A hire firm lends palletizing robots to food and drink packers for a few weeks at a time. It needs a six-axis robot arm standing on a cabinet that holds its controller, so that one lift and one supply cable put it to work. Between hires the unit is forked on and off lorries, knocked, hosed down and run by people who have never seen it.

An axis that runs past its end at full speed must not wreck the arm. Fitters must be able to reset every axis's zero on site with hand gauges. A trapped person must be freed with the mains off.

This is a middle-priced machine. The maker builds machinery in small batches. Tooling must pay back within 1,000 units, and final assembly is by fitters with hand tools.

| Target | Value |
|---|---|
| Volume | 200 a year |
| Payload at the tool face, gripper included | 10 kg |
| Reach, turning axis to wrist centre | 1,510 mm |
| Tool face pointing down, 1,000 mm from the turning axis | 300 to 1,500 mm above the floor |
| Turning | full circle; loaded half turn within 2 s |
| Repeatability | ±0.1 mm |
| Footprint of the cabinet with feet and controls | 850 mm square at most |
| Height, upper arm upright and forearm level | 2,300 mm at most |
| Mass | 350 kg at most |
| Forks beneath | 60 mm thick, 400 mm over both |
| Floor studs | M16 on a 660 mm square |
| Tool interface | ISO 9409-1-40-4-M6 |
| Supply | three-phase 230 V, 5.5 kW |
| Surroundings | arm IP65; controls in a dry, dusty hall up to 40 °C |
| Safety | ISO 10218-1, EN 60204-1 |

# The design

**Reaching both ends of the stack**

1. *Arm lengths.* J2 stands 175 mm ahead of the turning axis. The upper arm is 655 mm, and the wrist centre lies 665 mm out and 155 mm up from J3. Reach is 175 + 655 + √(665² + 155²) = 1,513 mm. The 155 mm rise puts the forearm above J3's motor, so both fit without lengthening the elbow.

2. *Deck height.* The base stands 800 mm above the floor, which puts J2 at 1,190 mm. At 1,000 mm out, J2 leans 98° forward for the lowest layer and 15° for the highest, inside its 110°. A 500 mm deck would also reach, but leaves a cabinet opening of only 306 mm. The three rows of control gear need 214 + 144 + 98 = 456 mm.

3. *One-sided upper arm.* The arm hangs on J2's reducer, beside the shoulder, and the forearm returns to the middle plane. A fork with a second bearing would be stiffer, but needs another machined cheek and a wider turret. The reducer's own main bearings carry the overhang.

**Torque, axis by axis**

The load weighs 98 N. Stretched out straight, it acts 1.475 m from J2 and 0.820 m from J3.

| Axis | Needed at rest | Rated / peak, N m | Motor and total ratio |
|---|---|---|---|
| J1 | none; it only accelerates | 450 / 1,350 | 1.5 kW, 120 |
| J2 | 145 for the load, about 480 with the links | 784 / 1,960 | 2 kW, 121 |
| J3 | 80 for the load, about 147 with the links | 167 / 412 | 1 kW, 81 |
| J4 | 13 for the load, with the wrist bent square | 39 / 98 | 400 W, 50 |
| J5 | 13 for the load | 29 / 56 | 200 W, 80 |
| J6 | none with a centred load | 10 / 30 | 100 W, 80 |

4. *Reducers.* J1 to J3 use cycloidal units and J4 to J6 strain wave units. Worm gears are cheaper, but their backlash at 1.5 m would spoil ±0.1 mm.

5. *J3 is the tight axis.* Only 20 N m is spare at rest, and each kilogram added at the wrist centre costs 6.7 N m. Elbow, forearm and wrist are therefore cast aluminium. J2 has some 300 N m spare, so the upper arm can be ductile iron, which also takes the stops' blows.

6. *Flange screws.* At J2's peak, six M12 at a mean radius of 48 mm carry 1,960 / (6 × 0.048) = 6.8 kN each by friction. At a coefficient of 0.15 that asks for 45 kN of preload, so they must be grade 10.9 or better. The six M4 at J6 need 3.9 kN each, near the limit of grade 8.8, so they get the same grade.

**Cables through a full circle**

7. *Hollow J1.* A motor on the axis would push the cables outside, where a full turn wraps them round the base. The motor instead stands 94 mm behind and drives a 72-tooth gear with a 22-tooth pinion. The harness hangs in a fixed sleeve of 47 mm bore, with 655 mm between ties: 180° / 0.655 m = 275° a metre, for cables rated at 360°.

8. *Loops at J2 and J3.* Coaxial motors fill these joints, so the leads pass them in outside loops of 36 mm conduit and run inside the upper arm between. The loops can snag, but a damaged one is changed without opening a joint.

9. *Motors in the wrist.* J5's motor lies across the wrist housing and drives by belt. J6's sits in the tilting body. Concentric shafts with bevel gears would keep both motors back at the elbow, but add gear cutting and backlash. The price is a moving lead across J5: two 3 mm leads wind on a spool, never tighter than 24 mm radius.

**Surviving a runaway and a stranger**

10. *Hard stops.* J1 to J3 meet polyurethane buffers 3° past their ranges. Dowels are meant to carry the blow into the castings, so that the reducer screws do not have to; J3's seat is still too short for that. A fixed block cannot allow J1 a full circle, so a striker pushes a dog through up to 20° before it meets its buffer at 183°.

11. *Zeros.* A 6 mm key enters facing keyways on J2, J3 and J4 only at zero. J5 takes a 4 mm pin, and J6 a gauge in the tool's dowel hole. J1 has a post and a lug to line up.

12. *Freeing someone.* A key switch, axis selector and hold-to-run button stand outside the cabinet, fed by their own 24 V battery on its floor. Turning the key also stops the robot. The drives short the motors' windings whenever their torque is off, with or without the mains, so that a freed link sinks slowly instead of dropping on the person beneath. This makes the joints harder to push. The link must be supported first.

**A cabinet that is also the foundation**

13. *Frame.* It is 40 × 40 × 4 mm tube on four feet, 100 mm clear beneath. Welding pulls the top plate out of flat, so plate and top rails are welded first as a deck, and the arm's seat is then faced from 15 to 14 mm. The cabinet's floor reaches to 1 mm from each post, since a 6 mm gap there would let a hose's jet in. A bead of sealant closes what is left, 3 mm at the widest.

14. *Controls.* The drives hang on a rear plate. The braking resistor lies on the steel floor, away from them. Filtered vents and a fan cool the cabinet, so it is not sealed like the arm. A hose-proof hood covers each vent and unscrews from outside for the filter. It slows the air: 45 × 156 mm is left in front of the vent, 7,000 mm² against the 10,600 mm² of the fan's hole. The switches stand in two columns beside the pendant. A single column would put the isolator at 465 mm above the floor and the start button at 551 mm, and EN 60204-1 asks for 600 mm; two columns put both at 613 mm.

**Making 200 a year**

- Sand castings: base and turret in cast iron, upper arm in ductile iron, elbow, forearm and wrist in A356. Patterns suit this volume where die-casting dies would not. They ask for 1° draft and 3 mm of stock on most machined faces.
- Cabinet panels and brackets: laser-cut and folded sheet, with an inside bend radius of one thickness. Panels have 2 mm of room all round for the welded frame's scatter.
- Shafts, sleeve and tool flange: turned C45. J1's gears: hobbed and hardened 42CrMo4.
- Tilting body, dog, J2 and J3 stops and buffers: milled from blocks.
- Hood and shoulder cap: moulded ABS with 3 mm walls, in two-plate tools without slides.
- Bought: motors with brakes and absolute encoders, reducers, belts, bearings, seals, drives, safety relay, vent hoods and pendant.

**Assembly and service**

1. Weld and machine the deck, then join it to the posts and seal the floor's corners.
2. Build J1 upside down in the turret, add base and sleeve, and bolt it to the deck from below with four M16.
3. Add J1's motor, J2's drive, the upper arm, then the elbow with J3.
4. Fit J4's drive and the forearm, then the wrist, built aside.
5. Pull in the harness, join the plugs, grease, and close the covers.
6. Fit the controls, panels, door and pendant; set the zeros, J5's with the far wrist cover off again.

J4, J5 and J6 part at plugs behind the elbow's rear plate, so the wrist stays on when J4's belt is changed. The encoder battery feeds the arm's side of the cabinet's connector, so positions survive unplugging there. Parting a plug at the elbow cuts the battery off, so that axis's zero must be set again.

**Check against the brief**

| Target | Verdict |
|---|---|
| 200 a year, tooling payback | not costed; the two moulds are the doubtful items, and their price over 1,000 units must be set against covers of formed sheet |
| 10 kg | met at rest on estimated link masses, with the load's centre at the tool face; with the tool held level, J5 allows it about 0.15 m further out, but that leaves J3 only 20 − 98 × 0.15 = 5 N m, so the links must be weighed first. J3's acceleration must be limited |
| Reach | met, 1,513 mm |
| Tool height | met; at 300 and 1,500 mm J2 leans 98° and 15° of its 110°, J3 stands at 10° and −14°, and J5 at −88° and −29°, all in range |
| Turning | full circle met, ±180°; half turn 180 / 148 = 1.2 s at full speed plus the ramps, to be tested |
| ±0.1 mm | to be tested; the J1 gears' 0.2 mm of play alone gives 0.2 / 72 / 36.75 × 1,513 = 0.11 mm at the wrist, or ±0.06 mm |
| Footprint | met, 749 mm square over the feet |
| Height | met, 2,074 mm |
| Mass | met on an estimate of 296 kg |
| Forks | met for fit, 100 mm high and 459 mm between feet; stability on the forks isn't shown |
| Studs, tool interface | met; 18 mm holes on a 660 mm square, and four M6 on 40 mm with a 50 mm pilot |
| Supply | motors and 24 V loads total 5.4 kW before losses, so with every motor at its rating, more than 0.1 kW of loss breaks the 5.5 kW; draw to be tested once their joint power is capped |
| IP65, 40 °C | to be tested, with the cabinet shut and hosed down, and its cooling measured behind the vents' hoods |
| Runaway | J1 and J2 to be tested. Missed on J3: its dowel shears at 23 kN against an estimated blow of 15 kN, but the dowel's 10 mm seat in the elbow would bear 15,000 / (6 × 10) = 250 MPa, above the 200 MPa or so at which A356 yields. Missed on J4 and J5, which have no buffered stops, so a runaway can tear the wrist's leads. J6 has none either, and can wind up the gripper's lead and hose |
| Zeros by hand gauge | J2 to J6 met, J5 with the far wrist cover off; J1's mark is coarser, to be tested |
| Release without mains | met for the brakes; how fast a freed link sinks, and the push that turns each joint by hand, are to be tested |
| Safety standards | met on the height of the isolator and the start button, 613 mm where EN 60204-1 asks for 600 mm. The rest is to be assessed |

The turret wall beside the hood's seam is the likeliest place for shrinkage, so the first casting is sectioned there.

These points hold up the release:

1. Give J4 and J5 fixed stops with buffers, which the model that follows does not have, and cut J4's range to less than a full circle to suit. Work out the blows and the added mass first, as J3 has only 20 N m spare.
2. Release each brake in turn, and measure how fast the link sinks and how hard it is to push, with the mains on and off.
3. Hose the shut cabinet down, and test its cooling at 40 °C, since the hoods slow the air.
4. Give J3's stop a thicker or deeper-seated dowel, and the gripper's lead and hose couplings that pull free.
5. Set the controller's cap on the motors' joint power.
6. Work out the centre of mass and the arm's folded pose for carriage on forks.

design.py (build123d, millimetres) builds the pieces and their assembly, and ends with product, the parts list, where each made piece names the folder of its shop programs. Its other words: bodies: what moves as one, the first standing still; joins: how the copies of a body hold; joints: a tree, each at 0 in the pose drawn; stops: copies that meet at the end of a range; couples: gears, screws, belts and cables; followers: pushed along until they touch; cables: drawn only; order: each copy with the way it comes from, and how far; show: about six seconds of the product at work; stands: false if it is held, hung or bolted down; mounted: what a wall, door or bench holds; pushed: stays until it is moved on; yearly: how many are made in a year; spec: the ratings, loads, sizes and flows of such a product; drives: what moves each axis; tools: tool points with their payload. Part 1 of 5:

FILE: design.py
"""Six-axis 10 kg palletizing arm on a pedestal that holds its controller."""

import math
from functools import cache
from typing import NamedTuple

from build123d import *


# ---------------------------------------------------------------- axes
DECK = 800  # mounting face of the base, above the floor
SHOULDER_X, SHOULDER_H = 175, 390  # J2, ahead of J1 and above the deck
UPPER_ARM = 655  # J2 to J3
ELBOW_RISE = 155  # J3 to the forearm axis
FOREARM = 665  # J3 to the wrist centre
FLANGE_DROP = 137  # wrist centre to the tool face
RANGES = {1: (-180, 180), 2: (-110, 75), 3: (-75, 110), 4: (-180, 180), 5: (-200, 30), 6: (-360, 360)}
OVERRUN = 3  # degrees from the end of a range to its buffer, on J1 to J3

# ---------------------------------------------------------------- shop sizes
DRAFT, STOCK = 1, 3  # of the castings: degrees, and metal left for machining
SLOPE = math.tan(math.radians(DRAFT))
EDGE_BREAK = 0.3  # on every cut edge that a hand meets; it is drawn on holes only
FOAM, GASKET = 1.5, 1  # closed-cell gaskets: as cut, and as squeezed
PITCH = {3: 0.5, 4: 0.7, 5: 0.8, 6: 1, 8: 1.25, 10: 1.5, 12: 1.75, 14: 2, 16: 2, 36: 1.5}
CLEAR = {3: 3.4, 4: 4.5, 5: 5.5, 6: 6.6, 8: 9, 10: 11, 12: 13.5, 16: 17.5}
CAP_HEAD = {3: (5.5, 2.5), 4: (7, 3), 5: (8.5, 4), 6: (10, 5), 8: (13, 6), 10: (16, 8), 12: (18, 10), 16: (24, 14)}  # ISO 4762: across, key
BUTTON_HEAD = {3: (5.7, 1.65, 2), 4: (7.6, 2.2, 2.5), 5: (9.5, 2.75, 3)}  # ISO 7380: across, high, key
UP, DOWN = (Align.CENTER, Align.CENTER, Align.MIN), (Align.CENTER, Align.CENTER, Align.MAX)
WAYS = {"+X": (1, 0, 0), "-X": (-1, 0, 0), "+Y": (0, 1, 0), "-Y": (0, -1, 0), "+Z": (0, 0, 1), "-Z": (0, 0, -1)}
CENTRE = [(0, 0)]


def side(way, x=0, y=0, z=0):
    """The plane through a point that faces that way. Its first axis is x, or y where it faces along x."""
    return Plane((x, y, z), x_dir=(0, 1, 0) if way[1] == "X" else (1, 0, 0), z_dir=WAYS[way])


def polar(radius, angle):
    return radius * math.cos(math.radians(angle)), radius * math.sin(math.radians(angle))


def circle_of(across, count, start=0):
    return [polar(across / 2, start + 360 * k / count) for k in range(count)]


def corners(u, v, at=(0, 0)):
    return [(at[0] + a * u, at[1] + b * v) for a, b in ((1, 1), (-1, 1), (-1, -1), (1, -1))]


def flipped(spots):
    """The same spots, seen from the other side."""
    return [(u, -v) for u, v in spots]


class Holes(NamedTuple):
    """Holes from a plane inward. kind: drill, ream, tap (blind), thread (tapped through), mill, seat (a fit), slot or lead (the chamfer alone)."""
    plane: Plane
    spots: list
    d: float
    depth: float
    kind: str = "drill"
    sink: tuple = None  # counterbore: across, deep
    lead: float = 0  # lead-in chamfer
    cored: float = 0  # the hole that is there before
    over: float = 0  # metal that stands above the plane
    slide: float = 0  # a slot's length between centres


class Facing(NamedTuple):
    """A face that is milled down to a plane: round, a ring, or size x wide. walled: the cutter stays inside it."""
    plane: Plane
    size: float
    wide: float = 0
    hollow: float = 0
    over: float = STOCK
    cutter: float = 50
    walled: bool = False


class Groove(NamedTuple):
    """An arc about a plane's origin, as wide as its end mill; the angles are those of its ends' centres."""
    plane: Plane
    radius: float
    wide: float
    depth: float
    start: float
    end: float


def wedge(start, end, mode=Mode.ADD):
    """All that lies between two angles about the origin."""
    Polygon((0, 0), *[polar(300, start + (end - start) * k / 2) for k in range(3)], align=None, mode=mode)


def arc_slot(radius, wide, start, end, mode=Mode.ADD):
    SlotArc(Edge.make_three_point_arc(*[polar(radius, a) for a in (start, (start + end) / 2, end)]), wide, mode=mode)


ZERO_KEY, ZERO_NOTCH, ZERO_R = 6, (14, 8), {2: 99, 3: 75, 4: 59}  # a key to DIN 6885; a notch's length and depth, and its radius on each axis


def zero_notch(plane, radius):
    """Half of a mastering keyway, right through a rim: a parallel key goes into both halves only when the axis is at zero."""
    long, deep = ZERO_NOTCH
    return Facing(Plane(plane.from_local_coords((radius, 0, -deep)), x_dir=plane.x_dir, z_dir=plane.z_dir), long, ZERO_KEY, over=deep, cutter=4, walled=True)


def tap_drill(d):
    return round(d - PITCH[d] + 0.01, 1)


def machine(*features):
    """Cuts faces and holes into the part that is being built."""
    for f in features:
        if isinstance(f, Facing):
            with BuildSketch(f.plane) as area:
                if f.wide and f.walled:
                    RectangleRounded(f.size, f.wide, f.cutter / 2)
                elif f.wide:
                    Rectangle(f.size, f.wide)
                else:
                    Circle(f.size / 2)
                if f.hollow and f.walled:
                    Circle(f.hollow / 2, mode=Mode.SUBTRACT)
            extrude(area.sketch, amount=f.over + 1, dir=f.plane.z_dir, mode=Mode.SUBTRACT)
            continue
        if isinstance(f, Groove):
            with BuildSketch(f.plane) as track:
                arc_slot(f.radius, f.wide, f.start, f.end)
            extrude(track.sketch, amount=f.depth, dir=-f.plane.z_dir, mode=Mode.SUBTRACT)
            continue
        if f.kind == "slot":
            with BuildSketch(f.plane) as slots:
                with Locations(*f.spots):
                    SlotCenterToCenter(f.slide, f.d)
            extrude(slots.sketch, amount=f.depth, dir=-f.plane.z_dir, mode=Mode.SUBTRACT)
            continue
        r = f.d / 2
        mouth = [(f.sink[0] / 2, f.over), (f.sink[0] / 2, -f.sink[1]), (r, -f.sink[1])] if f.sink else [(r + f.lead, f.over), (r + f.lead, 0), (r, -f.lead)]
        floor = [(tap_drill(f.d) / 2, -f.depth), (tap_drill(f.d) / 2, -f.depth - 2 * PITCH[f.d])] if f.kind == "tap" else []
        outline = list(dict.fromkeys([(0, f.over), *mouth, (r, -f.depth), *floor]))
        tool = Solid.revolve(Face(Wire.make_polygon([(x, 0, z) for x, z in [*outline, (0, outline[-1][1])]])), 360, Axis.Z)
        add([tool.moved(f.plane.location * Pos(u, v)) for u, v in f.spots], mode=Mode.SUBTRACT)


def turned(outline, plane=Plane.XZ, mode=Mode.ADD, arc=360):
    """Revolves (radius, height) points about the plane's second axis."""
    with BuildSketch(plane) as section:
        Polygon(*outline, align=None)
    revolve(section.sketch, Axis(plane.origin, plane.y_dir), arc, mode=mode)


def along_x(y=0, z=0):
    return Plane((0, y, z), x_dir=(0, 0, 1), z_dir=(0, 1, 0))


def along_y(x=0, z=0):
    return Plane((x, 0, z), x_dir=(0, 0, 1), z_dir=(-1, 0, 0))


def block(x0, x1, y0, y1, z0, z1, mode=Mode.ADD):
    with Locations(((x0 + x1) / 2, (y0 + y1) / 2, (z0 + z1) / 2)):
        Box(abs(x1 - x0), abs(y1 - y0), abs(z1 - z0), mode=mode)


def rod(d, z0, z1, spots=CENTRE, mode=Mode.ADD):
    with Locations(*[(u, v, min(z0, z1)) for u, v in spots]):
        Cylinder(d / 2, abs(z1 - z0), align=UP, mode=mode)


def barrel(radius, near, far, x=0, z=0):
    """A cast barrel along y, widest at the parting."""
    turned([(0, near), (radius + near * SLOPE, near), (radius, 0), (radius - far * SLOPE, far), (0, far)], along_y(x, z))


# ---------------------------------------------------------------- motors and reducers, all bought
class Motor(NamedTuple):
    name: str
    size: float  # square flange
    length: float
    flange: float
    pilot: float
    pcd: float
    screw: int
    shaft: float
    reach: float  # of the shaft
    grams: int
    key: float = 0
    end: int = 0  # thread in the shaft's end
    collar: float = 0  # the shaft's shoulder, ahead of the flange
    sockets: int = 1
    tapped: bool = False
    leads: bool = False  # flying leads in place of a socket

    @property
    def spots(self):
        return circle_of(self.pcd, 4, 45)


SERVO = "AC servo motor {}, with shaft oil seal, 24 V brake and absolute encoder"
FLYING = ", and {} with an in-line plug"
MOTORS = {
    1: Motor(SERVO.format("100 mm, 230 V 1.5 kW, 4.77 N m, 3000 rpm"), 100, 182, 10, 95, 115, 8, 19, 43, 5900, 6, 6, 22, 2),
    2: Motor(SERVO.format("130 mm, 230 V 2 kW, 9.55 N m, 3000 rpm at most"), 130, 191, 12, 110, 145, 8, 22, 50, 8400, 8, 6, 0, 2),
    3: Motor(SERVO.format("80 mm, 230 V 1 kW, 3.18 N m, 5000 rpm at most"), 80, 160, 8, 70, 90, 6, 19, 35, 3700, 6, 5),
    4: Motor(SERVO.format("60 mm, 230 V 400 W, 1.27 N m, 6000 rpm at most") + FLYING.format("a 6 mm flying lead"), 60, 125, 7, 50, 70, 4, 14, 30, 1600, 5, collar=4, tapped=True, leads=True),
    5: Motor(SERVO.format("60 mm, 230 V 200 W, 0.64 N m, 3000 rpm"), 60, 105, 7, 50, 70, 4, 14, 30, 1200, 5, collar=4, tapped=True),
    6: Motor(SERVO.format("40 mm, 230 V 100 W, 0.32 N m, 6000 rpm at most") + FLYING.format("two 3 mm high-flex leads"), 40, 96, 5, 30, 46, 4, 8, 25, 640, 3, 3, leads=True),
}
PILOT_H, CORD, RING_GROOVE = 3, 1.5, (2, 1.2)  # a motor's pilot; the O-rings' cord, and the width and depth of their grooves
PLAY = 0.04  # of a pilot in its H7 seat; it comes off the pilot


class Reducer(NamedTuple):
    """Lengths run from the output face toward the input."""
    name: str
    ratio: float
    out: float  # output flange, across
    out_spots: list
    out_screw: int
    dowel: tuple  # u, v, across
    nose: float  # the case begins
    body: float
    flange: float
    front: float
    back: float  # the flange's two faces
    tail: float  # the case behind the flange, across
    length: float
    pcd: float
    screws: int
    screw: int
    bore: float  # of the output
    carrier: float  # length of the output
    grams: tuple  # case, output, input
    turn: float = 0  # of the case's screw pattern

    @property
    def spots(self):
        return circle_of(self.pcd, self.screws, 180 / self.screws + self.turn)


def two_threes(middle, outer, step):
    return [(s * u, v) for s in (-1, 1) for u, v in ((outer, -step), (middle, 0), (outer, step))]


REDUCERS = {
    1: Reducer("hollow cycloidal reducer, frame 250, 36.75 to 1, 980 N m, with main bearings and two 8 H7 dowel holes in its flange", 36.75, 150, circle_of(126, 9), 12, (-63, 0, 10), 5, 199, 250, 22, 44, 199, 65, 233, 12, 10, 60, 50, (10500, 5700, 700)),
    2: Reducer("cycloidal reducer, frame 190, 121 to 1, 784 N m, with main bearings and an 8 H7 dowel hole in its flange", 121, 130, two_threes(43, 41, 29), 12, (0, 48, 10), 7, 160, 190, 20, 44, 160, 76, 175, 16, 8, 37, 66, (4200, 4800, 300)),
    3: Reducer("cycloidal reducer, frame 145, 81 to 1, 167 N m, with main bearings and a 6 H7 dowel hole in its flange", 81, 100, two_threes(35, 32, 21), 10, (0, 36, 8), 5, 124, 145, 23, 43, 124, 65, 135, 16, 6, 31, 56, (2200, 2350, 150)),
    4: Reducer("strain wave reducer, hollow shaft, size 25, 50 to 1, 39 N m, with crossed roller bearing for 258 N m", 50, 76, circle_of(46, 12, 15), 5, (0, 32, 4), 4, 90, 110, 11, 19, 90, 49.5, 101, 12, 4, 35, 17, (1480, 470, 130)),
    5: Reducer("strain wave reducer, shaft input, size 17, 80 to 1, 29 N m, with crossed roller bearing", 80, 38, circle_of(26, 6), 5, (0, 13, 4), 3.5, 63, 79, 27, 34, 63, 34, 71, 6, 4, 0, 16, (510, 130, 38), 30),
    6: Reducer("strain wave gearhead, size 14, 80 to 1, 10 N m, with crossed roller bearing", 80, 32, circle_of(17, 6), 4, (0, 10.5, 3), 2.5, 58, 73, 28.5, 35.5, 56, 51.5, 65, 8, 3, 7, 14, (480, 80, 40)),
}
R1, R2, R3, R4, R5, R6 = REDUCERS.values()
M1, M2, M3, M4, M5, M6 = MOTORS.values()


def pin_spot(reducer):
    return [reducer.dowel[:2]]


# The pilot centres J1 to J3, and a diamond pin only clocks them: its two lands bear along the bolt circle, and it leaves 0.08 each way across it.
# Its shank is pressed into the casting, and its head slips into the reducer, so that no press bears on the reducer's bearings
PIN_HEAD_L, PIN_SHANK, PIN_LAND, PIN_RELIEF = 10, (6, 9), {8: 1.6, 10: 2.5}, 30  # DIN 6321 C; the shank: across and long; the land for each head; degrees
PIN_TIGHT = 0.012  # the shank is n6, and its seat H7


def pin_seat(plane, reducer):
    return Holes(plane, pin_spot(reducer), PIN_SHANK[0], PIN_SHANK[1] + 1, "ream", lead=0.3)


def tapped(plane, spots, d, depth):
    return Holes(plane, spots, d, depth, "tap")


def motor_ring(m):
    return m.pilot + 4


def motor_seal(plane, m):
    """In a motor's seat: the groove for its O-ring, and the lead-in for its pilot."""
    wide, deep = RING_GROOVE
    return [Facing(plane.offset(-deep), motor_ring(m) + 2 * wide, hollow=motor_ring(m), over=deep, cutter=wide, walled=True), Holes(plane, CENTRE, m.pilot, 0.5, "lead", lead=0.5)]


def grease_port(plane, d, depth, spot, over):
    """A passage from a spot face, and the thread for its plug."""
    return [Holes(plane, CENTRE, tap_drill(d), depth, sink=(spot, 0), over=over), tapped(plane, CENTRE, d, d + 2)]


# ---------------------------------------------------------------- hard stops
# Each is a steel block under two of a reducer's flange screws; hardened dowels go from it through the flange into the casting.
# Those of J2 and J3 run in a groove of the upper arm. J1 turns further than one fixed stop allows, so its striker pushes a dog along a track in the base.
# Each groove and the track end in solid metal, behind a polyurethane buffer of 60 Shore D (about 150 MPa under a blow).
# From full speed with the full load:   energy   buffer squeezed   force on the block   its dowels shear at
#   J1                                  245 J    37 %, 8 degrees   27 kN                84 kN
#   J2                                  172 J    34 %, 13 degrees  17 kN                42 kN
#   J3                                  145 J    37 %, 16 degrees  15 kN                23 kN
class Stop(NamedTuple):
    place: float  # on the reducer's flange, in degrees
    wide: float
    high: float
    pins: tuple  # its dowels, in degrees from its middle
    pin: int
    pin_l: int
    pin_in: int  # how far they stand in the block


class Track(NamedTuple):
    """What a stop runs in. Its buffers lie on the floor and against the outer wall, and have room to bulge on the inside."""
    outer: float
    wide: float
    deep: float
    cutter: float
    buffer: tuple  # width, height, and degrees from its face to the centre of its round heel

    @property
    def radii(self):
        return sorted({self.outer - self.cutter / 2, self.outer - self.wide + self.cutter / 2})


STOPS = {1: Stop(0, 19, 10, (-7.5, 7.5), 8, 50, 10), 2: Stop(112.5, 14, 42, (0,), 8, 50, 14), 3: Stop(292.5, 10.5, 36, (0,), 6, 40, 10)}
TRACKS = {1: Track(160.6, 25.2, 23.5, 18, (22, 20, 17.5)), 2: Track(95.5, 16, 37, 16, (14, 36, 34)), 3: Track(73.3, 12, 34, 12, (10.5, 33, 39))}
STOP_HALF, DOG_HALF = 18, 32  # degrees from the middle to each end: the blocks of J2 and J3, and the dog
TOOTH_HALF, TOOTH_R, NOSE_TO, ROOT_W = 3.5, 127, 135, 12  # the dog's tooth and the striker's nose: degrees, the radius of each tip, and the round undercut at each flank
DOG_R, DOG_W, DOG_T, DOG_H, DOG_TRAVEL = 148, 24.4, 20, 44, 2 * TOOTH_HALF + OVERRUN
TOOTH_RELIEF = Facing(side("-Z", DOG_R - DOG_W / 2 - 10, 0, 7), 20, 28, over=7, cutter=10, walled=True)  # the tooth passes over the track's inner lip
KEEPER_W, KEEPER_T, KEEPER_H, KEEPER_HALF = 17, 4, DOG_H + DOG_T + 0.5, 69  # a strip over the dog and its buffers
KEEPER_HOLES = Holes(side("+Z", z=KEEPER_T), [polar(DOG_R, 180 + s * KEEPER_HALF) for s in (-1, 1)], CLEAR[6], KEEPER_T)
BUFFER_FACES = {1: [180 + s * (DOG_TRAVEL + DOG_HALF) for s in (-1, 1)],  # degrees, in the plane of the track
                2: [STOPS[2].place + end + s * (OVERRUN + STOP_HALF) for s, end in zip((-1, 1), RANGES[2])],
                3: [STOPS[3].place - end + s * (OVERRUN + STOP_HALF) for s, end in zip((-1, 1), RANGES[3][::-1])]}


def stop_pins(n, placed=True):
    return [polar(REDUCERS[n].pcd / 2, STOPS[n].place * placed + angle) for angle in STOPS[n].pins]


def stop_holes(n):
    """For the screws from above, and for the dowels from below."""
    r, stop = REDUCERS[n], STOPS[n]
    return [Holes(side("+Z", z=stop.high), [r.spots[0], r.spots[-1]], CLEAR[r.screw], stop.high), Holes(side("-Z"), stop_pins(n, False), stop.pin, min(stop.pin_in + 2, stop.high), "ream")]


def stop_pin_seats(n, plane):
    """In the face that the reducer's flange lies on; the dowels are pressed in."""
    r, stop = REDUCERS[n], STOPS[n]
    return Holes(plane, flipped(stop_pins(n)), stop.pin - 0.02, stop.pin_l - stop.pin_in - (r.back - r.front) + 1, "ream", lead=0.3)


def stop_track(n, plane):
    track, (start, end) = TRACKS[n], BUFFER_FACES[n]
    return [Groove(plane, radius, track.cutter, track.deep, start - track.buffer[2], end + track.buffer[2]) for radius in track.radii]


def make_stop_block(n):
    r, stop = REDUCERS[n], STOPS[n]
    with BuildPart() as part:
        with BuildSketch():
            if n == 1:
                arc_slot(r.pcd / 2, stop.wide, -180 / r.screws, 180 / r.screws)
                Polygon(*[polar(radius, s * TOOTH_HALF) for radius, s in ((r.pcd / 2, -1), (NOSE_TO, -1), (NOSE_TO, 1), (r.pcd / 2, 1))], align=None)
            else:
                arc_slot(r.pcd / 2, stop.wide, -2 * STOP_HALF, 2 * STOP_HALF)
                wedge(-STOP_HALF, STOP_HALF, Mode.INTERSECT)
        extrude(amount=stop.high)
        machine(*stop_holes(n))
    return part.part


def make_stop_dog():
    with BuildPart() as dog:
        with BuildSketch():
            arc_slot(DOG_R, DOG_W, -2 * DOG_HALF, 2 * DOG_HALF)
            wedge(-DOG_HALF, DOG_HALF, Mode.INTERSECT)
            with Locations((DOG_R, 0)):
                Rectangle(DOG_R - TOOTH_R, 20, align=(Align.MAX, Align.CENTER))
            with Locations(*[Rot(0, 0, s * TOOTH_HALF) * Pos(TOOTH_R, s * ROOT_W / 2) for s in (-1, 1)]):
                SlotCenterToCenter(2 * (NOSE_TO + 1 - TOOTH_R), ROOT_W, mode=Mode.SUBTRACT)
        extrude(amount=DOG_T)
        machine(TOOTH_RELIEF)
    return dog.part


def make_dog_keeper():
    with BuildPart() as keeper:
        with BuildSketch():
            arc_slot(DOG_R, KEEPER_W, 180 - KEEPER_HALF, 180 + KEEPER_HALF)
        extrude(amount=KEEPER_T)
        machine(KEEPER_HOLES)
    return keeper.part


def make_buffer(n):
    """One serves either end of its track, turned over."""
    track = TRACKS[n]
    wide, high, heel = track.buffer
    with BuildPart() as buffer:
        with BuildSketch():
            arc_slot(track.outer - track.cutter / 2, track.cutter, -10, heel)
            if wide > track.cutter:  # the heel bears on the outer of the track's two round ends, and fills the way to the inner
                arc_slot(track.outer - wide / 2, wide, -10, heel - 1)
            else:
                Circle(track.outer - wide, mode=Mode.SUBTRACT)
            wedge(0, 2 * heel, Mode.INTERSECT)
        extrude(amount=high)
    return buffer.part


# ---------------------------------------------------------------- base: heights from the deck
DRUM_R, DRUM_H, DRUM_WALL = 178, 130, 10
FOOT_SQUARE, FOOT_CORNER, FOOT_T = 300, 15, 5  # four corners show outside the drum
BASE_RING_R, BASE_WEB, BASE_FLOOR = 138, 19, 38
BASE_HUB_R, BASE_UNDER, J1_SEAT = 84, 16, 40
BASE_BOLTS, BASE_DOWELS = circle_of(312, 4, 45), [(0, 156), (0, -156)]
BASE_RIB_X, BASE_RIB_W = -186, 40  # backs the zero post
SLEEVE_D, SLEEVE_BORE, SLEEVE_FLANGE, SLEEVE_FLANGE_T, SLEEVE_TOP = 55, 47, 88, 6, 165
SLEEVE_SCREWS = circle_of(74, 4, 45)
SLEEVE_LIP = 2.5  # both mouths are rounded for the harness
BASE_DRAINS = [Holes(side(way, *polar(DRUM_R, angle), BASE_FLOOR + 4.2), CENTRE, 8, 20) for way, angle in (("+X", 0), ("+Y", 90))]  # out through the wall
BASE_FIXTURE = Holes(side("+Z", z=BASE_FLOOR), circle_of(228, 6), 8, BASE_FLOOR - BASE_WEB, "thread")  # hold it on the mill; sealed set screws shut them
DOG_TRACK, TRACK_LIP, LUG_HALF = side("+Z", z=DOG_H + TRACKS[1].deep), (128, 49), 74  # the lip's inner radius and height; degrees to the cast lugs' ends
OUTLET_X, OUTLET_H, OUTLET_RIB = -10, 27.5, (26, 17)  # old grease leaves under the reducer's output, through a rib of this width, its underside at this height
J1_OUTLET = grease_port(side("+Y", OUTLET_X, DRUM_R - 3, OUTLET_H), 16, DRUM_R - 24, 25, 4)
BASE_CUTS = [
    Facing(side("-Z"), 440, hollow=2 * BASE_RING_R - 10, cutter=80),
    Facing(side("-Z", z=BASE_UNDER), 2 * BASE_HUB_R + 10, hollow=40, cutter=50),
    Holes(side("-Z", z=BASE_UNDER), CENTRE, SLEEVE_D, J1_SEAT - BASE_UNDER + 1, "seat", lead=1.4 * CORD, cored=SLEEVE_D - 6),  # the sleeve's O-ring lies in the chamfer
    J1_OUTPUT_HOLES := Holes(side("-Z", z=BASE_UNDER), R1.out_spots, CLEAR[12], J1_SEAT - BASE_UNDER + 7),
    tapped(side("-Z", z=BASE_UNDER), SLEEVE_SCREWS, 5, 12),
    tapped(side("-Z"), BASE_BOLTS, 16, 24),
    Holes(side("-Z"), BASE_DOWELS, 10, 14, "ream", lead=0.5),
    Facing(side("+Z", z=J1_SEAT + 3), 2 * BASE_HUB_R + 10, hollow=R1.out - 20),
    Holes(side("+Z", z=J1_SEAT + 3), CENTRE, R1.out, 3, "seat", lead=0.5, cored=SLEEVE_D - 6),
    pin_seat(side("+Z", z=J1_SEAT), R1),
    Holes(side("+Z", z=J1_SEAT), CENTRE, R1.bore + 2, 13, "mill", cored=SLEEVE_D),  # gathers the grease round the sleeve
    *stop_track(1, DOG_TRACK),
    Groove(DOG_TRACK, DOG_R, KEEPER_W + 1, DOG_TRACK.origin.Z - KEEPER_H, 180 - KEEPER_HALF - 4, 180 + KEEPER_HALF + 4),
    tapped(side("+Z", z=KEEPER_H), KEEPER_HOLES.spots, 6, 15),
]


@cache
def base_casting():
    inner, top = DRUM_R - DRUM_WALL, J1_SEAT + 3 + STOCK
    with BuildPart() as base:
        with BuildSketch(Plane.XZ) as section:
            Polygon((DRUM_R, -STOCK), (DRUM_R - DRUM_H * SLOPE, DRUM_H), (inner - 1, DRUM_H), (inner - 3, BASE_FLOOR), (BASE_HUB_R + 1, BASE_FLOOR), (BASE_HUB_R, top),
                    (SLEEVE_D / 2 - 3, top), (SLEEVE_D / 2 - 4, BASE_UNDER - STOCK), (BASE_HUB_R - 2, BASE_UNDER - STOCK), (BASE_HUB_R + 1, BASE_WEB), (BASE_RING_R - 2, BASE_WEB), (BASE_RING_R, -STOCK), align=None)
            fillet([v for v in section.vertices() if v.Y in (BASE_FLOOR, BASE_WEB) and v.X > 100], 6)
            fillet([v for v in section.vertices() if v.Y == DRUM_H], 2)
        revolve(axis=Axis.Z)
        with BuildSketch(Plane.XY.offset(-STOCK)):
            RectangleRounded(FOOT_SQUARE, FOOT_SQUARE, FOOT_CORNER)
        corners_ = extrude(amount=STOCK + FOOT_T, taper=3, mode=Mode.PRIVATE)
        add(corners_ - Solid.make_cylinder(inner, 40, Plane.XY.offset(-20)))
        with BuildSketch(Plane.XY.offset(-STOCK)):
            with Locations((BASE_RIB_X + 8, 0)):
                RectangleRounded(16, BASE_RIB_W, 4)
        extrude(amount=STOCK + DRUM_H - 4, taper=DRAFT)
        block(OUTLET_X - OUTLET_RIB[0] / 2, OUTLET_X + OUTLET_RIB[0] / 2, BASE_HUB_R - 8, BASE_RING_R + 2, OUTLET_RIB[1], BASE_WEB + 1)
        for inside, top in (TRACK_LIP, (NOSE_TO + 4, DOG_TRACK.origin.Z)):  # the stop dog's shelf, then its outer wall and two lugs
            with BuildSketch(Plane.XY.offset(BASE_FLOOR - 1)):
                arc_slot((inside + inner + 3) / 2, inner + 3 - inside, 90, 270)
                wedge(180 - LUG_HALF, 180 + LUG_HALF, Mode.INTERSECT)
            extrude(amount=top - BASE_FLOOR + 1, taper=2)
        with BuildSketch(Plane.XY.offset(TRACK_LIP[1])):
            arc_slot(TRACKS[1].outer - STOCK - 16, 31, BUFFER_FACES[1][0] - 12, BUFFER_FACES[1][1] + 12)
        extrude(amount=DOG_T, taper=-2, mode=Mode.SUBTRACT)
    return base.part


def make_base():
    with BuildPart() as base:
        add(base_casting())
        machine(BASE_FIXTURE, *BASE_DRAINS, *J1_OUTLET, *BASE_CUTS)
    return base.part


SLEEVE_HOLES = Holes(side("-Z", z=-SLEEVE_FLANGE_T), SLEEVE_SCREWS, CLEAR[5], SLEEVE_FLANGE_T)
SLEEVE_OUTSIDE = [(SLEEVE_FLANGE / 2, -SLEEVE_FLANGE_T), (SLEEVE_FLANGE / 2, 0), (SLEEVE_D / 2 - 0.02, 0), (SLEEVE_D / 2 - 0.02, SLEEVE_TOP - BASE_UNDER - 3), (SLEEVE_D / 2 - 1, SLEEVE_TOP - BASE_UNDER)]


def make_cable_sleeve():
    with BuildPart() as sleeve:
        turned([(SLEEVE_BORE / 2, -SLEEVE_FLANGE_T), *SLEEVE_OUTSIDE, (SLEEVE_BORE / 2, SLEEVE_TOP - BASE_UNDER)])
        fillet(sleeve.edges().filter_by(GeomType.CIRCLE).group_by(SortBy.RADIUS)[0], SLEEVE_LIP)
        machine(SLEEVE_HOLES)
    return sleeve.part


POST_X, POST_SIZE, POST_CORNER, POST_H = -198, (22, 30), 6, 147  # the white post under the turret's zero lug
POST_HOLES = tapped(side("-Z"), [(0, -8), (0, 8)], 6, 18)


def make_zero_post():
    with BuildPart() as post:
        with BuildSketch():
            RectangleRounded(*POST_SIZE, POST_CORNER)
        extrude(amount=POST_H)
        machine(POST_HOLES)
    return post.part


# ---------------------------------------------------------------- J1 gears
MODULE, GEAR_TEETH, PINION_TEETH, BACKLASH = 2, 72, 22, 0.1
J1_MOTOR_X, J1_MOTOR_H = -MODULE * (GEAR_TEETH + PINION_TEETH) / 2, 158
GEAR_H, GEAR_W, GEAR_BORE, GEAR_HUB, GEAR_RECESS, PINION_W = 114, 20, 60, 90, 2, 22
GEAR_SCREWS = Holes(side("+Z", z=GEAR_W), circle_of(80, 6), CLEAR[5], GEAR_W, sink=(10, 6))
GEAR_BEARING, GEAR_SHOULDER = (65, 85, 10), (69, 2)  # 6813 in the gear room's roof; the shoulder under its inner ring, across and high
GEAR_SEAT, GEAR_SEAT_AT = GEAR_BEARING[0] + 0.01, GEAR_W + GEAR_SHOULDER[1]  # k5
GEAR_L = GEAR_SEAT_AT + GEAR_BEARING[2]
GEAR_NECK = [(GEAR_SHOULDER[0] / 2, GEAR_W), (GEAR_SHOULDER[0] / 2, GEAR_SEAT_AT), (GEAR_SEAT / 2, GEAR_SEAT_AT), (GEAR_SEAT / 2, GEAR_L - 0.5), (GEAR_SEAT / 2 - 0.5, GEAR_L)]
KEYWAY_TO = M1.shaft / 2 + 2.8  # DIN 6885, 6 x 6


def gear_outline(teeth):
    """Involute teeth of 20 degrees, the first of them on the x axis."""
    pitch, angle = MODULE * teeth / 2, math.radians(20)
    base, root, tip = pitch * math.cos(angle), pitch - 1.25 * MODULE, pitch + MODULE
    involute = lambda r: math.tan(a := math.acos(min(base / r, 1))) - a
    half = lambda r: (math.pi * MODULE / 2 - BACKLASH) / (2 * pitch) + involute(pitch) - involute(r)
    at = lambda r, a: (r * math.cos(a), r * math.sin(a))
    flank = [root + (tip - root) * k / 5 for k in range(6)]
    with BuildSketch() as outline:
        with BuildLine():
            for k in range(teeth):
                a, step = 2 * math.pi * k / teeth, 2 * math.pi / teeth
                Spline(*[at(r, a - half(r)) for r in flank])
                ThreePointArc(at(tip, a - half(tip)), at(tip, a), at(tip, a + half(tip)))
                Spline(*[at(r, a + half(r)) for r in flank[::-1]])
                ThreePointArc(at(root, a + half(root)), at(root, a + step / 2), at(root, a + step - half(root)))
        make_face()
    return outline.sketch


def make_centre_gear():
    with BuildPart() as gear:
        extrude(gear_outline(GEAR_TEETH), amount=GEAR_W)
        turned([(0, GEAR_W), *GEAR_NECK, (0, GEAR_L)])
        machine(Holes(side("-Z"), CENTRE, GEAR_BORE, GEAR_L), Holes(side("-Z"), CENTRE, GEAR_HUB, GEAR_RECESS, lead=0.5), GEAR_SCREWS)
    return gear.part


def make_pinion():
    with BuildPart() as pinion:
        extrude(gear_outline(PINION_TEETH), amount=PINION_W)
        machine(Holes(side("+Z", z=PINION_W), CENTRE, M1.shaft, PINION_W, lead=0.5))
        block(0, KEYWAY_TO, -M1.key / 2, M1.key / 2, 0, PINION_W, Mode.SUBTRACT)
    return pinion.part


# ---------------------------------------------------------------- turret and hood: heights from the deck
RIM_R, RIM_H, RIM_T = 181, DRUM_H + 2, 14
RING_R, RING_H, RING_EDGE = 174, 190, 14
TURRET_HALF, TURRET_WALL, TURRET_FLOOR, TURRET_HUB_R = 105, 10, 155, 128
CROWN_R, CROWN_AT, SHOULDER_BLEND, SIDE_DRAFT = 390, (120, 0, 64), 45, 2  # the hood's top is a sphere that blends into its sides
SEAM_X, SEAM_H, HOOD_FRONT, HOOD_T = -135, 202, 58, 3  # the seam rises at 45 degrees from here
SEAM = Plane((SEAM_X, 0, SEAM_H), x_dir=(1, 0, 1), z_dir=(-1, 0, 1))
SEAM_L = (HOOD_FRONT - SEAM_X) * math.sqrt(2)
SEAM_W, SEAM_END = 250, 20  # both ends of the seam are milled from above, so that the hood's seal has an unbroken land round their corners
HOOD_SCREWS, SCALLOP_R = [(u, s * 94) for u in (56, 226) for s in (-1, 1)], 9
HOOD_BOSS_D = 15  # in the turret
NECK = [(168, RING_H - 6), (163, 235), (174, 290), (225, 345)]  # radius and height of the waist under the shoulder
SHOULDER_R, SHOULDER_NEAR, SHOULDER_FAR, SHOULDER_ROOM = 103, -123, 122, 89
J2_OUTPUT_Y, J2_MOTOR_Y = -130, -34
J2_SEAT_Y, J2_WALL_Y = J2_OUTPUT_Y + R2.back, J2_OUTPUT_Y + R2.length + 4
J1_CASE_H, GEAR_ROOM_R, GEAR_ROOM_H, PINION_ROOM = J1_SEAT + R1.back, 90, 137, 55
PAD_Y, SMALL_PAD, LARGE_PAD, LARGE_PAD_TOP = -125, (-87, -50), (-34, 78), 305
TURRET_OUTLET, OUTLET_BORE, OUTLET_SCREWS = (17, 244), 50, circle_of(72, 4)
LUG_X, LUG_W, LUG_H = -200, 32, (150, 166)
GREASE_X, GREASE_H, GREASE_DEPTH = 8, 162, 96
CAP_SCREWS = circle_of(190, 4, 45)
SEAL, SEAL_BOSS_D, SEAL_H = (SLEEVE_D, 68, 8), 75, 159  # DIN 3760, in a boss above the centre gear's bearing
BUNDLE_R, ANCHOR_L, ANCHOR_SCREWS = 18, 48, [(-7, 14), (7, 14)]  # the harness, and the bracket that holds it on the J1 axis
ANCHOR_Y, ANCHOR_H = BUNDLE_R + ANCHOR_L / 2, SLEEVE_TOP + 5
ON_J2 = lambda way, y: side(way, SHOULDER_X, y, SHOULDER_H)
J1_INLETS = [grease_port(side(way, GREASE_X, s * (RING_R - 3), GREASE_H), 12, GREASE_DEPTH, 20, 4) for way, s in (("-Y", -1), ("+Y", 1))]  # the far one vents the gear room
J2_INLET = grease_port(side("+X", SHOULDER_X + 97, J2_WALL_Y - 3.5, SHOULDER_H), 8, 24, 14, 6)
TURRET_CUTS = [
    Facing(side("-Z", z=J1_CASE_H), 2 * TURRET_HUB_R + 8, hollow=R1.tail - 20, over=STOCK + 3),
    Facing(side("-Z", z=RIM_H), 2 * RIM_R + 12, hollow=2 * TURRET_HUB_R + 8, over=STOCK + 4, cutter=80, walled=True),
    Holes(side("-Z", z=J1_CASE_H), CENTRE, R1.tail + 0.1, R1.length - R1.back + 1, "seat", lead=0.5, cored=2 * GEAR_ROOM_R),
    tapped(side("-Z", z=J1_CASE_H), R1.spots, 10, 21),
    stop_pin_seats(1, side("-Z", z=J1_CASE_H)),
    Holes(side("-Z", z=GEAR_ROOM_H), CENTRE, GEAR_BEARING[1] + 0.02, GEAR_H + GEAR_L + 0.5 - GEAR_ROOM_H, "seat", lead=0.5, cored=50),  # the outer ring floats: the reducer locates the gear
    Holes(side("-Z", z=GEAR_ROOM_H), [(GREASE_X, s * 80) for s in (-1, 1)], 8, GREASE_H - GEAR_ROOM_H, over=1),
    Facing(side("+Z", J1_MOTOR_X, 0, J1_MOTOR_H), M1.size + 12, M1.size + 12, cutter=32, walled=True),
    Holes(side("+Z", J1_MOTOR_X, 0, J1_MOTOR_H), CENTRE, M1.pilot, PILOT_H + 1, "seat", lead=0.5, cored=PINION_ROOM),
    tapped(side("+Z", J1_MOTOR_X, 0, J1_MOTOR_H), M1.spots, 8, 13),
    Holes(side("+Z", z=SEAL_H), CENTRE, SLEEVE_D + 4, SEAL_H - GEAR_H - GEAR_L, "mill", cored=50),
    Holes(side("+Z", z=SEAL_H), CENTRE, SEAL[1], SEAL[2] + 1, "seat", lead=1, cored=SLEEVE_D + 4),
    Facing(side("+Z", 0, ANCHOR_Y + 12, ANCHOR_H), 38, 30, cutter=18, walled=True),
    tapped(side("+Z", 0, ANCHOR_Y, ANCHOR_H), ANCHOR_SCREWS, 4, 8),
    Facing(ON_J2("-Y", SHOULDER_NEAR), 2 * SHOULDER_R + 4, hollow=R2.flange - 10),
    zero_notch(ON_J2("-Y", SHOULDER_NEAR), ZERO_R[2]),
    Holes(ON_J2("-Y", SHOULDER_NEAR), CENTRE, R2.flange + 2, J2_SEAT_Y - SHOULDER_NEAR, "mill", cored=R2.tail - 8),
    Holes(ON_J2("-Y", J2_SEAT_Y), CENTRE, R2.tail, J2_WALL_Y - J2_SEAT_Y, "seat", lead=0.5, cored=M2.pilot - 8),
    Holes(ON_J2("-Y", J2_WALL_Y), CENTRE, M2.pilot, J2_MOTOR_Y - J2_WALL_Y + 1, "seat", cored=M2.pilot - 8),
    tapped(ON_J2("-Y", J2_SEAT_Y), R2.spots, 8, 19),
    stop_pin_seats(2, ON_J2("-Y", J2_SEAT_Y)),
    Holes(ON_J2("-Y", J2_WALL_Y), M2.spots, 8, J2_MOTOR_Y - J2_WALL_Y + STOCK, "thread"),
    Facing(side("-Y", -4, PAD_Y, 259), 200, 126, cutter=32, walled=True),
    Holes(side("-Y", TURRET_OUTLET[0], PAD_Y, TURRET_OUTLET[1]), CENTRE, OUTLET_BORE, 36, "mill", lead=1),
    tapped(side("-Y", TURRET_OUTLET[0], PAD_Y, TURRET_OUTLET[1]), OUTLET_SCREWS, 4, 10),
    tapped(side("-Y", y=PAD_Y), [(-68, 213), (-68, 243)], 10, 18)._replace(lead=EDGE_BREAK),
    *[f for port in J1_INLETS for f in port],
    Facing(ON_J2("+Y", SHOULDER_FAR), 2 * SHOULDER_R + 4, hollow=2 * SHOULDER_ROOM - 10),
    Facing(ON_J2("+Y", J2_MOTOR_Y), 2 * SHOULDER_ROOM - 6, cutter=80, walled=True),
    *motor_seal(ON_J2("+Y", J2_MOTOR_Y), M2),
    tapped(ON_J2("+Y", SHOULDER_FAR), CAP_SCREWS, 5, 13),
    *J2_INLET,
    Facing(SEAM.shift_origin(SEAM.from_local_coords((SEAM_L / 2, 0))), SEAM_L, SEAM_W, cutter=32, walled=True),
    *[Facing(side("+Z", x - SEAM_END / 2, 0, SEAM_H + x - SEAM_X), SEAM_END, SEAM_W, over=1.5 * STOCK, cutter=16, walled=True) for x in (SEAM_X, HOOD_FRONT)],
    tapped(SEAM, HOOD_SCREWS, 5, 12),
]


@cache
def turret_skin(inset=0):
    """Hood and turret as one rounded body, or what lies that far inside it."""
    with BuildPart() as heart:
        rod(2 * (RING_R - SHOULDER_BLEND), 40, 500)
        block(0, 200, -RING_R, RING_R, 40, 500)
        with Locations(CROWN_AT):
            Sphere(CROWN_R - SHOULDER_BLEND, rotation=(90, 0, -90), mode=Mode.INTERSECT)
        for s in (-1, 1):
            lean = math.radians(SIDE_DRAFT)
            split(bisect_by=Plane((SEAM_X, s * (TURRET_HALF - SHOULDER_BLEND), SEAM_H), z_dir=Vector(0, s * math.cos(lean), 0) + SEAM.z_dir * math.sin(lean)), keep=Keep.BOTTOM)
        offset(amount=SHOULDER_BLEND - inset, kind=Kind.ARC)
    return heart.part


def before_neck(inset=0):
    """All that lies ahead of the waist."""
    with BuildPart() as air:
        with BuildSketch(Plane.XZ.rotated((0, 0, -80))):
            with BuildLine():
                waist = Spline(*[(r - inset, h) for r, h in NECK])
                Polyline(waist @ 1, (SHOULDER_X + 150, NECK[-1][1]), (SHOULDER_X + 150, 0), (NECK[0][0] - inset, 0), waist @ 0)
            make_face()
        revolve(axis=Axis.Z, revolution_arc=160)
    return air.part


def hood_space(lift=0):
    """What the hood takes of the skin; lift leaves stock on the seam."""
    foot, knee = SEAM_X - lift * math.sqrt(2), SEAM_H + HOOD_FRONT - SEAM_X + lift * math.sqrt(2)
    with BuildPart() as space:
        with BuildSketch(Plane.XZ):
            Polygon((-250, SEAM_H), (foot, SEAM_H), (HOOD_FRONT, knee), (HOOD_FRONT, 560), (-250, 560), align=None)
        extrude(amount=200, both=True)
    return space.part

@cache
def turret_outside():
    """The casting's outside with the hood's place still filled."""
    with BuildPart() as turret:
        add(turret_skin())
        add(before_neck(), mode=Mode.SUBTRACT)
        block(-250, 300, -200, 200, -100, RIM_H + 20, Mode.SUBTRACT)
        with BuildSketch(Plane.XZ):  # the body runs out inside the barrel
            Polygon((SHOULDER_X - 20, 600), (SHOULDER_X - 20, SHOULDER_H), (SHOULDER_X + 50, SHOULDER_H - 60), (400, SHOULDER_H - 60), (400, 600), align=None)
        extrude(amount=200, both=True, mode=Mode.SUBTRACT)
        with BuildPart() as ring:
            with BuildSketch(Plane.XZ) as section:
                Polygon((0, J1_CASE_H - 8), (TURRET_HUB_R, J1_CASE_H - 8), (TURRET_HUB_R, RIM_H - 8), (RIM_R, RIM_H - 8), (RIM_R, RIM_H + RIM_T - 1), (RING_R + 0.5, RIM_H + RIM_T + 2),
                        (RING_R + 0.5, RING_H - 1), (80, RING_H + 7), (0, RING_H + 7), align=None)
                fillet([v for v in section.vertices() if v.Y == RING_H - 1], RING_EDGE)
            revolve(axis=Axis.Z)
            for h, inner, outer in ((J1_CASE_H, 0, TURRET_HUB_R + 1), (RIM_H, TURRET_HUB_R + 1, RIM_R + 1)):  # the stock underneath thins toward both sides, for draft
                with BuildSketch(Plane.YZ):
                    Polygon((-outer, h - 2), (0, h - 2 - outer * SLOPE), (outer, h - 2), (outer, h - 20), (-outer, h - 20), align=None)
                roof = extrude(amount=outer, both=True, mode=Mode.PRIVATE)
                add(roof - Solid.make_cylinder(TURRET_HUB_R, 300) if inner else roof, mode=Mode.SUBTRACT)
        barrel(SHOULDER_R, SHOULDER_NEAR - STOCK, SHOULDER_FAR + STOCK, SHOULDER_X, SHOULDER_H)
        seam_at = lambda x: (x, SEAM_H + x - SEAM_X - 2)
        with BuildSketch(side("-Y", y=-TURRET_HALF + 8)) as pads:
            Polygon((LARGE_PAD[0], RING_H - 10), (LARGE_PAD[1], RING_H - 10), (LARGE_PAD[1], LARGE_PAD_TOP), (LARGE_PAD[0], LARGE_PAD_TOP), align=None)
            fillet(pads.vertices().group_by(Axis.Y)[-1].sort_by(Axis.X)[0], 35)
            Polygon((SMALL_PAD[0], RING_H - 10), (SMALL_PAD[1], RING_H - 10), seam_at(SMALL_PAD[1]), seam_at(SMALL_PAD[0]), align=None)
        extrude(amount=-PAD_Y - TURRET_HALF + 8 + STOCK, taper=2)
        with BuildSketch(Plane.XZ):  # zero lugs, for J1 at 0 and at 180 degrees; both stand high enough to pass the post
            with Locations(*[(s * (LUG_X - RING_R + 6) / 2, sum(LUG_H) / 2) for s in (-1, 1)]):
                RectangleRounded(-LUG_X - RING_R + 6, LUG_H[1] - LUG_H[0], 2)
        extrude(amount=LUG_W / 2, both=True, taper=2)
    return turret.part


@cache
def turret_room():
    """What the core leaves empty."""
    with BuildPart() as room:
        add(turret_skin(TURRET_WALL))
        add(before_neck(TURRET_WALL), mode=Mode.SUBTRACT)
        block(-250, 300, -200, 200, -100, TURRET_FLOOR, Mode.SUBTRACT)
        block(SHOULDER_X - 25, 400, -200, 200, SHOULDER_H - 70, 600, Mode.SUBTRACT)
        turned([(0, -200), (SHOULDER_R - 3, -200), (SHOULDER_R - 3, J2_MOTOR_Y + STOCK), (0, J2_MOTOR_Y + STOCK)], along_y(SHOULDER_X, SHOULDER_H), Mode.SUBTRACT)
        with BuildSketch(Plane.XY.offset(TURRET_FLOOR)):  # seat of the J1 motor
            with Locations((J1_MOTOR_X, 0)):
                RectangleRounded(M1.size + 6, M1.size + 6, 14)
        extrude(amount=J1_MOTOR_H + STOCK - TURRET_FLOOR, mode=Mode.SUBTRACT)
        rod(SEAL_BOSS_D, TURRET_FLOOR - 1, SEAL_H, mode=Mode.SUBTRACT)
        for s in (-1, 1):  # ribs round the grease passages
            block(GREASE_X - 12, GREASE_X + 12, s * 70, s * 130, TURRET_FLOOR - 1, GREASE_H + 11, Mode.SUBTRACT)
        block(-14, 14, 44, 71, TURRET_FLOOR - 1, ANCHOR_H + STOCK, Mode.SUBTRACT)  # boss under the cable anchor
        with Locations(*[SEAM.location * Pos(u, v, 20) for u, v in HOOD_SCREWS]):
            Cylinder(HOOD_BOSS_D / 2, 45, align=DOWN, mode=Mode.SUBTRACT)
        add(hood_space(STOCK) & Solid.make_box(300, 260, 270, Plane((-200, -130, SEAM_H))))
        turned([(0, SHOULDER_NEAR - 30), (R2.flange / 2 - STOCK, SHOULDER_NEAR - 30), (R2.flange / 2 - STOCK, J2_SEAT_Y - STOCK), (R2.tail / 2 - STOCK, J2_SEAT_Y - STOCK), (R2.tail / 2 - STOCK, J2_WALL_Y - STOCK),
                (M2.pilot / 2 - STOCK, J2_WALL_Y - STOCK), (M2.pilot / 2 - STOCK, J2_MOTOR_Y + STOCK), (SHOULDER_ROOM, J2_MOTOR_Y + STOCK), (SHOULDER_ROOM, SHOULDER_FAR + 30), (0, SHOULDER_FAR + 30)], along_y(SHOULDER_X, SHOULDER_H))
        rod(PINION_ROOM, GEAR_H - 10, J1_MOTOR_H + STOCK + 1, [(J1_MOTOR_X, 0)])
        pilot_top = J1_SEAT + R1.length + 1
        turned([(0, J1_CASE_H - 40), (R1.tail / 2 - STOCK, J1_CASE_H - 40), (R1.tail / 2 - STOCK, pilot_top - STOCK), (GEAR_ROOM_R, pilot_top - STOCK), (GEAR_ROOM_R, GEAR_ROOM_H), (26, GEAR_ROOM_H), (26, SEAL_H + 1), (0, SEAL_H + 1)])
    return room.part


def make_turret():
    with BuildPart() as turret:
        add(turret_outside())
        add(turret_room(), mode=Mode.SUBTRACT)
        machine(*TURRET_CUTS)
    return turret.part


HOOD_FOAM, HOOD_GAP, HOOD_FOOT_D = 3, 2, 14  # the hood stands on four feet and squeezes a foam strip
HOOD_HOLES = Holes(SEAM.offset(HOOD_GAP + HOOD_T), HOOD_SCREWS, CLEAR[5], HOOD_GAP + HOOD_T)
HOOD_GATE, GATE_PAD = (HOOD_SCREWS[0][0], HOOD_SCREWS[0][1] + 10.3), (6, 3)  # under the back of one scallop, where the vestige stands clear of the turret's boss
CORNER_R = HOOD_T / 2  # of the inside corners in both mouldings


@cache
def hood_form(inset=0):
    """The hood's outside with the four scallops for its screws, or the face that far inside it."""
    floor = SEAM.offset(HOOD_GAP + HOOD_T - inset)
    on_floor = lambda edge: floor.to_local_coords(edge @ 0.5).Z < 0.1
    with BuildPart() as form:
        add(turret_skin(inset))
        with BuildPart(mode=Mode.SUBTRACT) as scallops:
            with BuildSketch(floor):
                for u, v in HOOD_SCREWS:
                    with Locations((u, v + math.copysign(20, v))):
                        SlotCenterToCenter(40, 2 * (SCALLOP_R + inset), rotation=90)
            extrude(amount=130, taper=-SIDE_DRAFT)
            if not inset:
                fillet(scallops.edges().filter_by(on_floor), CORNER_R)
        if inset:  # where the scallops run into the wall
            fillet(form.edges(Select.NEW).filter_by(on_floor, reverse=True), CORNER_R)
    return form.part


def above_seam(gap):
    """All that lies at least this far off the turret's rear edge, seam and front edge."""
    with BuildPart() as space:
        block(-500, HOOD_FRONT - gap, -200, 200, SEAM_H + gap, 800)
        split(bisect_by=SEAM.offset(gap))
    return space.part


def hood_feet():
    with BuildPart() as feet:
        with BuildSketch(SEAM.offset(HOOD_GAP)):
            with Locations(*HOOD_SCREWS):
                Circle(HOOD_FOOT_D / 2)
            with Locations(HOOD_GATE):
                SlotOverall(*GATE_PAD)
        extrude(amount=-HOOD_GAP, taper=3)
        machine(HOOD_HOLES)
    return feet.part


def make_hood():
    with BuildPart() as hood:
        add(hood_form())
        add(hood_form(HOOD_T), mode=Mode.SUBTRACT)
        add(above_seam(HOOD_GAP), mode=Mode.INTERSECT)
        add(hood_feet())
        machine(HOOD_HOLES)
    return hood.part


def make_hood_seal():
    with BuildPart() as strip:
        add(turret_skin())
        add(turret_skin(HOOD_T), mode=Mode.SUBTRACT)
        add(above_seam((HOOD_GAP - HOOD_FOAM) / 2), mode=Mode.INTERSECT)
        add(above_seam((HOOD_GAP + HOOD_FOAM) / 2), mode=Mode.SUBTRACT)
    return strip.part


def ring_gasket(outer, bore, screw, spots):
    with BuildPart() as gasket:
        rod(outer, 0, FOAM)
        rod(bore, 0, FOAM, mode=Mode.SUBTRACT)
        rod(CLEAR[screw], 0, FOAM, spots, Mode.SUBTRACT)
    return gasket.part


CAP_R, CAP_STEP, CAP_DOME_R, CAP_H, CAP_WALL, CAP_LUG = 102, 25, 92, 66, 3, 4
CAP_HOLES = Holes(side("+Z", z=CAP_LUG), CAP_SCREWS, CLEAR[5], CAP_LUG)
CAP_GATE_R, CAP_GASKET_BORE = 88.5, 181  # the gate's vestige, under the back of one scallop, stands free inside the gasket


def cap_form(inset=0):
    """The cap's outside with the four scallops for its screws, or the face that far inside it."""
    r, dome, high, knee = CAP_R - inset, CAP_DOME_R - inset, CAP_H - inset, 0.4 * inset
    with BuildPart() as form:
        with BuildSketch(Plane.XZ) as section:
            Polygon((0, 0), (r, 0), (r - 0.5, CAP_STEP - 11 - knee), (dome, CAP_STEP - knee), (dome - 1, high - 5 + knee), (dome - 6 + knee, high), (0, high), align=None)
            fillet([v for v in section.vertices() if v.X and v.Y and (inset or v.X == dome)], CORNER_R + inset / 2)
        revolve(axis=Axis.Z)
        with BuildSketch(Plane.XY.offset(0 if inset else CAP_LUG)):
            with PolarLocations(Vector(CAP_SCREWS[0]).length + 10, len(CAP_SCREWS), 45):
                SlotCenterToCenter(20, 10 + 2 * inset)
        extrude(amount=CAP_H, taper=-DRAFT, mode=Mode.SUBTRACT)
        if inset:  # where the scallops run into the wall
            fillet(form.edges(Select.NEW).filter_by(lambda e: e.center().Z > 0.1), CORNER_R)
    return form.part


def make_shoulder_cap():
    with BuildPart() as cap:
        add(cap_form())
        add(cap_form(CAP_WALL), mode=Mode.SUBTRACT)
        machine(CAP_HOLES)
    return cap.part


def make_cap_gasket():
    return ring_gasket(2 * CAP_R, CAP_GASKET_BORE, 5, CAP_SCREWS)


OUTLET_D, OUTLET_T = 86, 6
OUTLET_HOLES = [Holes(side("+Z", z=OUTLET_T), OUTLET_SCREWS, CLEAR[4], OUTLET_T, sink=(8, 2.5)), Holes(side("+Z", z=OUTLET_T), CENTRE, 36, OUTLET_T, "thread")]  # M36 x 1.5


def make_conduit_flange():
    with BuildPart() as flange:
        rod(OUTLET_D, 0, OUTLET_T)
        machine(*OUTLET_HOLES)
    return flange.part


def make_outlet_gasket():
    return ring_gasket(OUTLET_D, OUTLET_BORE, 4, OUTLET_SCREWS)


# ---------------------------------------------------------------- upper arm: from J2, along z
ARM_R, ARM_TOP_R, ARM_FLANK_R, ARM_EDGE = 103, 78, 1650, 5
ARM_BACK, ARM_PARTING, ARM_FACE, ARM_FACE_TOP = -128, -150, -197, -181  # y; the outer face leans in toward the elbow
ARM_WALL, ARM_ROOM = 8, (-177, -135)
ARM_HUB_Y, ARM_SKIRT_Y, J3_OUTPUT_Y = -125, -92, -133
POCKETS = [(0, 93, 100, 33, -168, 76), (UPPER_ARM, 70, UPPER_ARM - 85, 35, -158, 62)]  # centre, radius, the tip's centre and radius, floor, the floor's radius
CHEEKS = [(24, 90.5), (14, 73.5)]  # the floor goes on over the stop's buffers, either side of the conduit: from the middle, and from the hub
SCREW_PAD_H, SCREW_PAD_W = 6, 30
ARM_BOSSES, ARM_BOSS_D, ARM_BOSS_H = (165, 491), 28, 5
CLAMP_AT, CLAMP_PITCH = (142, 529), 62
GROOVE = [(25, 178), (29.5, 215), (27, 330), (29, 445), (25, 480)]  # radius and height of the hollow down the middle
arm_face = lambda z: ARM_FACE + (ARM_FACE_TOP - ARM_FACE) * z / UPPER_ARM
ARM_LEAN = Plane((0, ARM_FACE, 0), x_dir=(1, 0, 0), z_dir=(0, -UPPER_ARM, ARM_FACE_TOP - ARM_FACE))
BOSS_SPOTS = [(-25, 0), (25, 0)]
BOSS_THREADS = [Holes(side("-Y", 0, arm_face(z) - ARM_BOSS_H, z), BOSS_SPOTS, 5, ARM_ROOM[0] - arm_face(z) + ARM_BOSS_H, "thread", lead=EDGE_BREAK) for z in ARM_BOSSES]
CLAMP_SPOTS = [(-CLAMP_PITCH / 2, 0), (CLAMP_PITCH / 2, 0)]
ARM_BACK_HOLES = [Holes(side("+Y", 0, ARM_BACK, z), spots, CLEAR[5], ARM_BACK - ARM_ROOM[1], lead=EDGE_BREAK) for heights, spots in ((ARM_BOSSES, BOSS_SPOTS), (CLAMP_AT, CLAMP_SPOTS)) for z in heights]  # vents
ARM_EARTH = Holes(side("-Y", 16, ARM_ROOM[1], 106), CENTRE, 5, ARM_BACK - ARM_ROOM[1], "thread")  # behind the lower conduit
ARM_TRACKS = {2: side("+Y", y=ARM_HUB_Y), 3: side("+Y", 0, ARM_SKIRT_Y - 27, UPPER_ARM)}
# Old grease leaves J2 and J3 through the bore of the reducer's output and a plug behind the conduit
J2_OUTLET = grease_port(side("-Y", 15, POCKETS[0][4] + 2), 8, J2_OUTPUT_Y - POCKETS[0][4] - 2, 14, 3)
J3_OUTLET = grease_port(side("-Y", 13, POCKETS[1][4] + 2, UPPER_ARM), 6, J3_OUTPUT_Y - POCKETS[1][4] - 2, 11, 3)
ARM_CUTS = [
    Facing(side("+Y", y=ARM_HUB_Y), 2 * ARM_R + 4, hollow=R2.out - 4, cutter=32),
    Holes(side("+Y", y=ARM_HUB_Y), CENTRE, R2.out, ARM_HUB_Y - J2_OUTPUT_Y, "seat", lead=0.5),
    pin_seat(side("+Y", y=J2_OUTPUT_Y), R2),
    *stop_track(2, ARM_TRACKS[2]),
    zero_notch(side("+Y", y=ARM_HUB_Y), ZERO_R[2]),
    Facing(side("+Y", 0, ARM_SKIRT_Y, UPPER_ARM), 2 * ARM_TOP_R + 4, hollow=110),
    Holes(side("+Y", 0, ARM_SKIRT_Y, UPPER_ARM), CENTRE, R3.flange + 2, 27, "mill", cored=110),
    Holes(ARM_TRACKS[3], CENTRE, R3.body + 3, 10, "mill"),
    Holes(side("+Y", 0, ARM_SKIRT_Y - 37, UPPER_ARM), CENTRE, R3.out, ARM_SKIRT_Y - 37 - J3_OUTPUT_Y, "seat", lead=0.5),
    pin_seat(side("+Y", 0, J3_OUTPUT_Y, UPPER_ARM), R3),
    *stop_track(3, ARM_TRACKS[3]),
    zero_notch(side("+Y", 0, ARM_SKIRT_Y, UPPER_ARM), ZERO_R[3]),
    J2_ARM_HOLES := Holes(side("-Y", y=POCKETS[0][4] - SCREW_PAD_H), R2.out_spots, CLEAR[12], 53, sink=(19, 12), over=1),
    J3_ARM_HOLES := Holes(side("-Y", 0, POCKETS[1][4] - SCREW_PAD_H, UPPER_ARM), R3.out_spots, CLEAR[10], 40, sink=(17, 10), over=1),
    *J2_OUTLET, *J3_OUTLET,
    *(CLAMP_HOLES := [Holes(side("-Y", 0, ARM_ROOM[0] - 4, z), CLAMP_SPOTS, CLEAR[4], 5, sink=(8, 0), over=14) for z in CLAMP_AT]),
]


def arm_outline(inset=0):
    """Two hubs, joined by hollow flanks that run into them without a corner."""
    low, high = ARM_FLANK_R + ARM_R, ARM_FLANK_R + ARM_TOP_R
    z = (UPPER_ARM ** 2 + low ** 2 - high ** 2) / (2 * UPPER_ARM)
    centre, top = Vector(math.sqrt(low ** 2 - z ** 2), z), Vector(0, UPPER_ARM)
    a, b = centre * ((ARM_R - inset) / low), top + (centre - top) * ((ARM_TOP_R - inset) / high)
    with BuildSketch(side("-Y", y=ARM_PARTING)) as outline:
        with BuildLine():
            for s in (-1, 1):
                ThreePointArc((s * a.X, a.Y), (s * (centre.X - ARM_FLANK_R - inset), z), (s * b.X, b.Y))
            ThreePointArc((-a.X, a.Y), (0, inset - ARM_R), (a.X, a.Y))
            ThreePointArc((-b.X, b.Y), (0, UPPER_ARM + ARM_TOP_R - inset), (b.X, b.Y))
        make_face()
    return outline.sketch


def teardrop(y, centre, radius, tip, tip_radius):
    way, lean = math.copysign(1, tip - centre), math.asin((radius - tip_radius) / abs(tip - centre))
    a, b = [(r * math.cos(lean), z + way * r * math.sin(lean)) for r, z in ((radius, centre), (tip_radius, tip))]
    with BuildSketch(side("-Y", y=y)) as drop:
        with BuildLine():
            ThreePointArc(a, (0, centre - way * radius), (-a[0], a[1]))
            Line((-a[0], a[1]), (-b[0], b[1]))
            ThreePointArc((-b[0], b[1]), (0, tip + way * tip_radius), b)
            Line(b, a)
        make_face()
    return drop.sketch
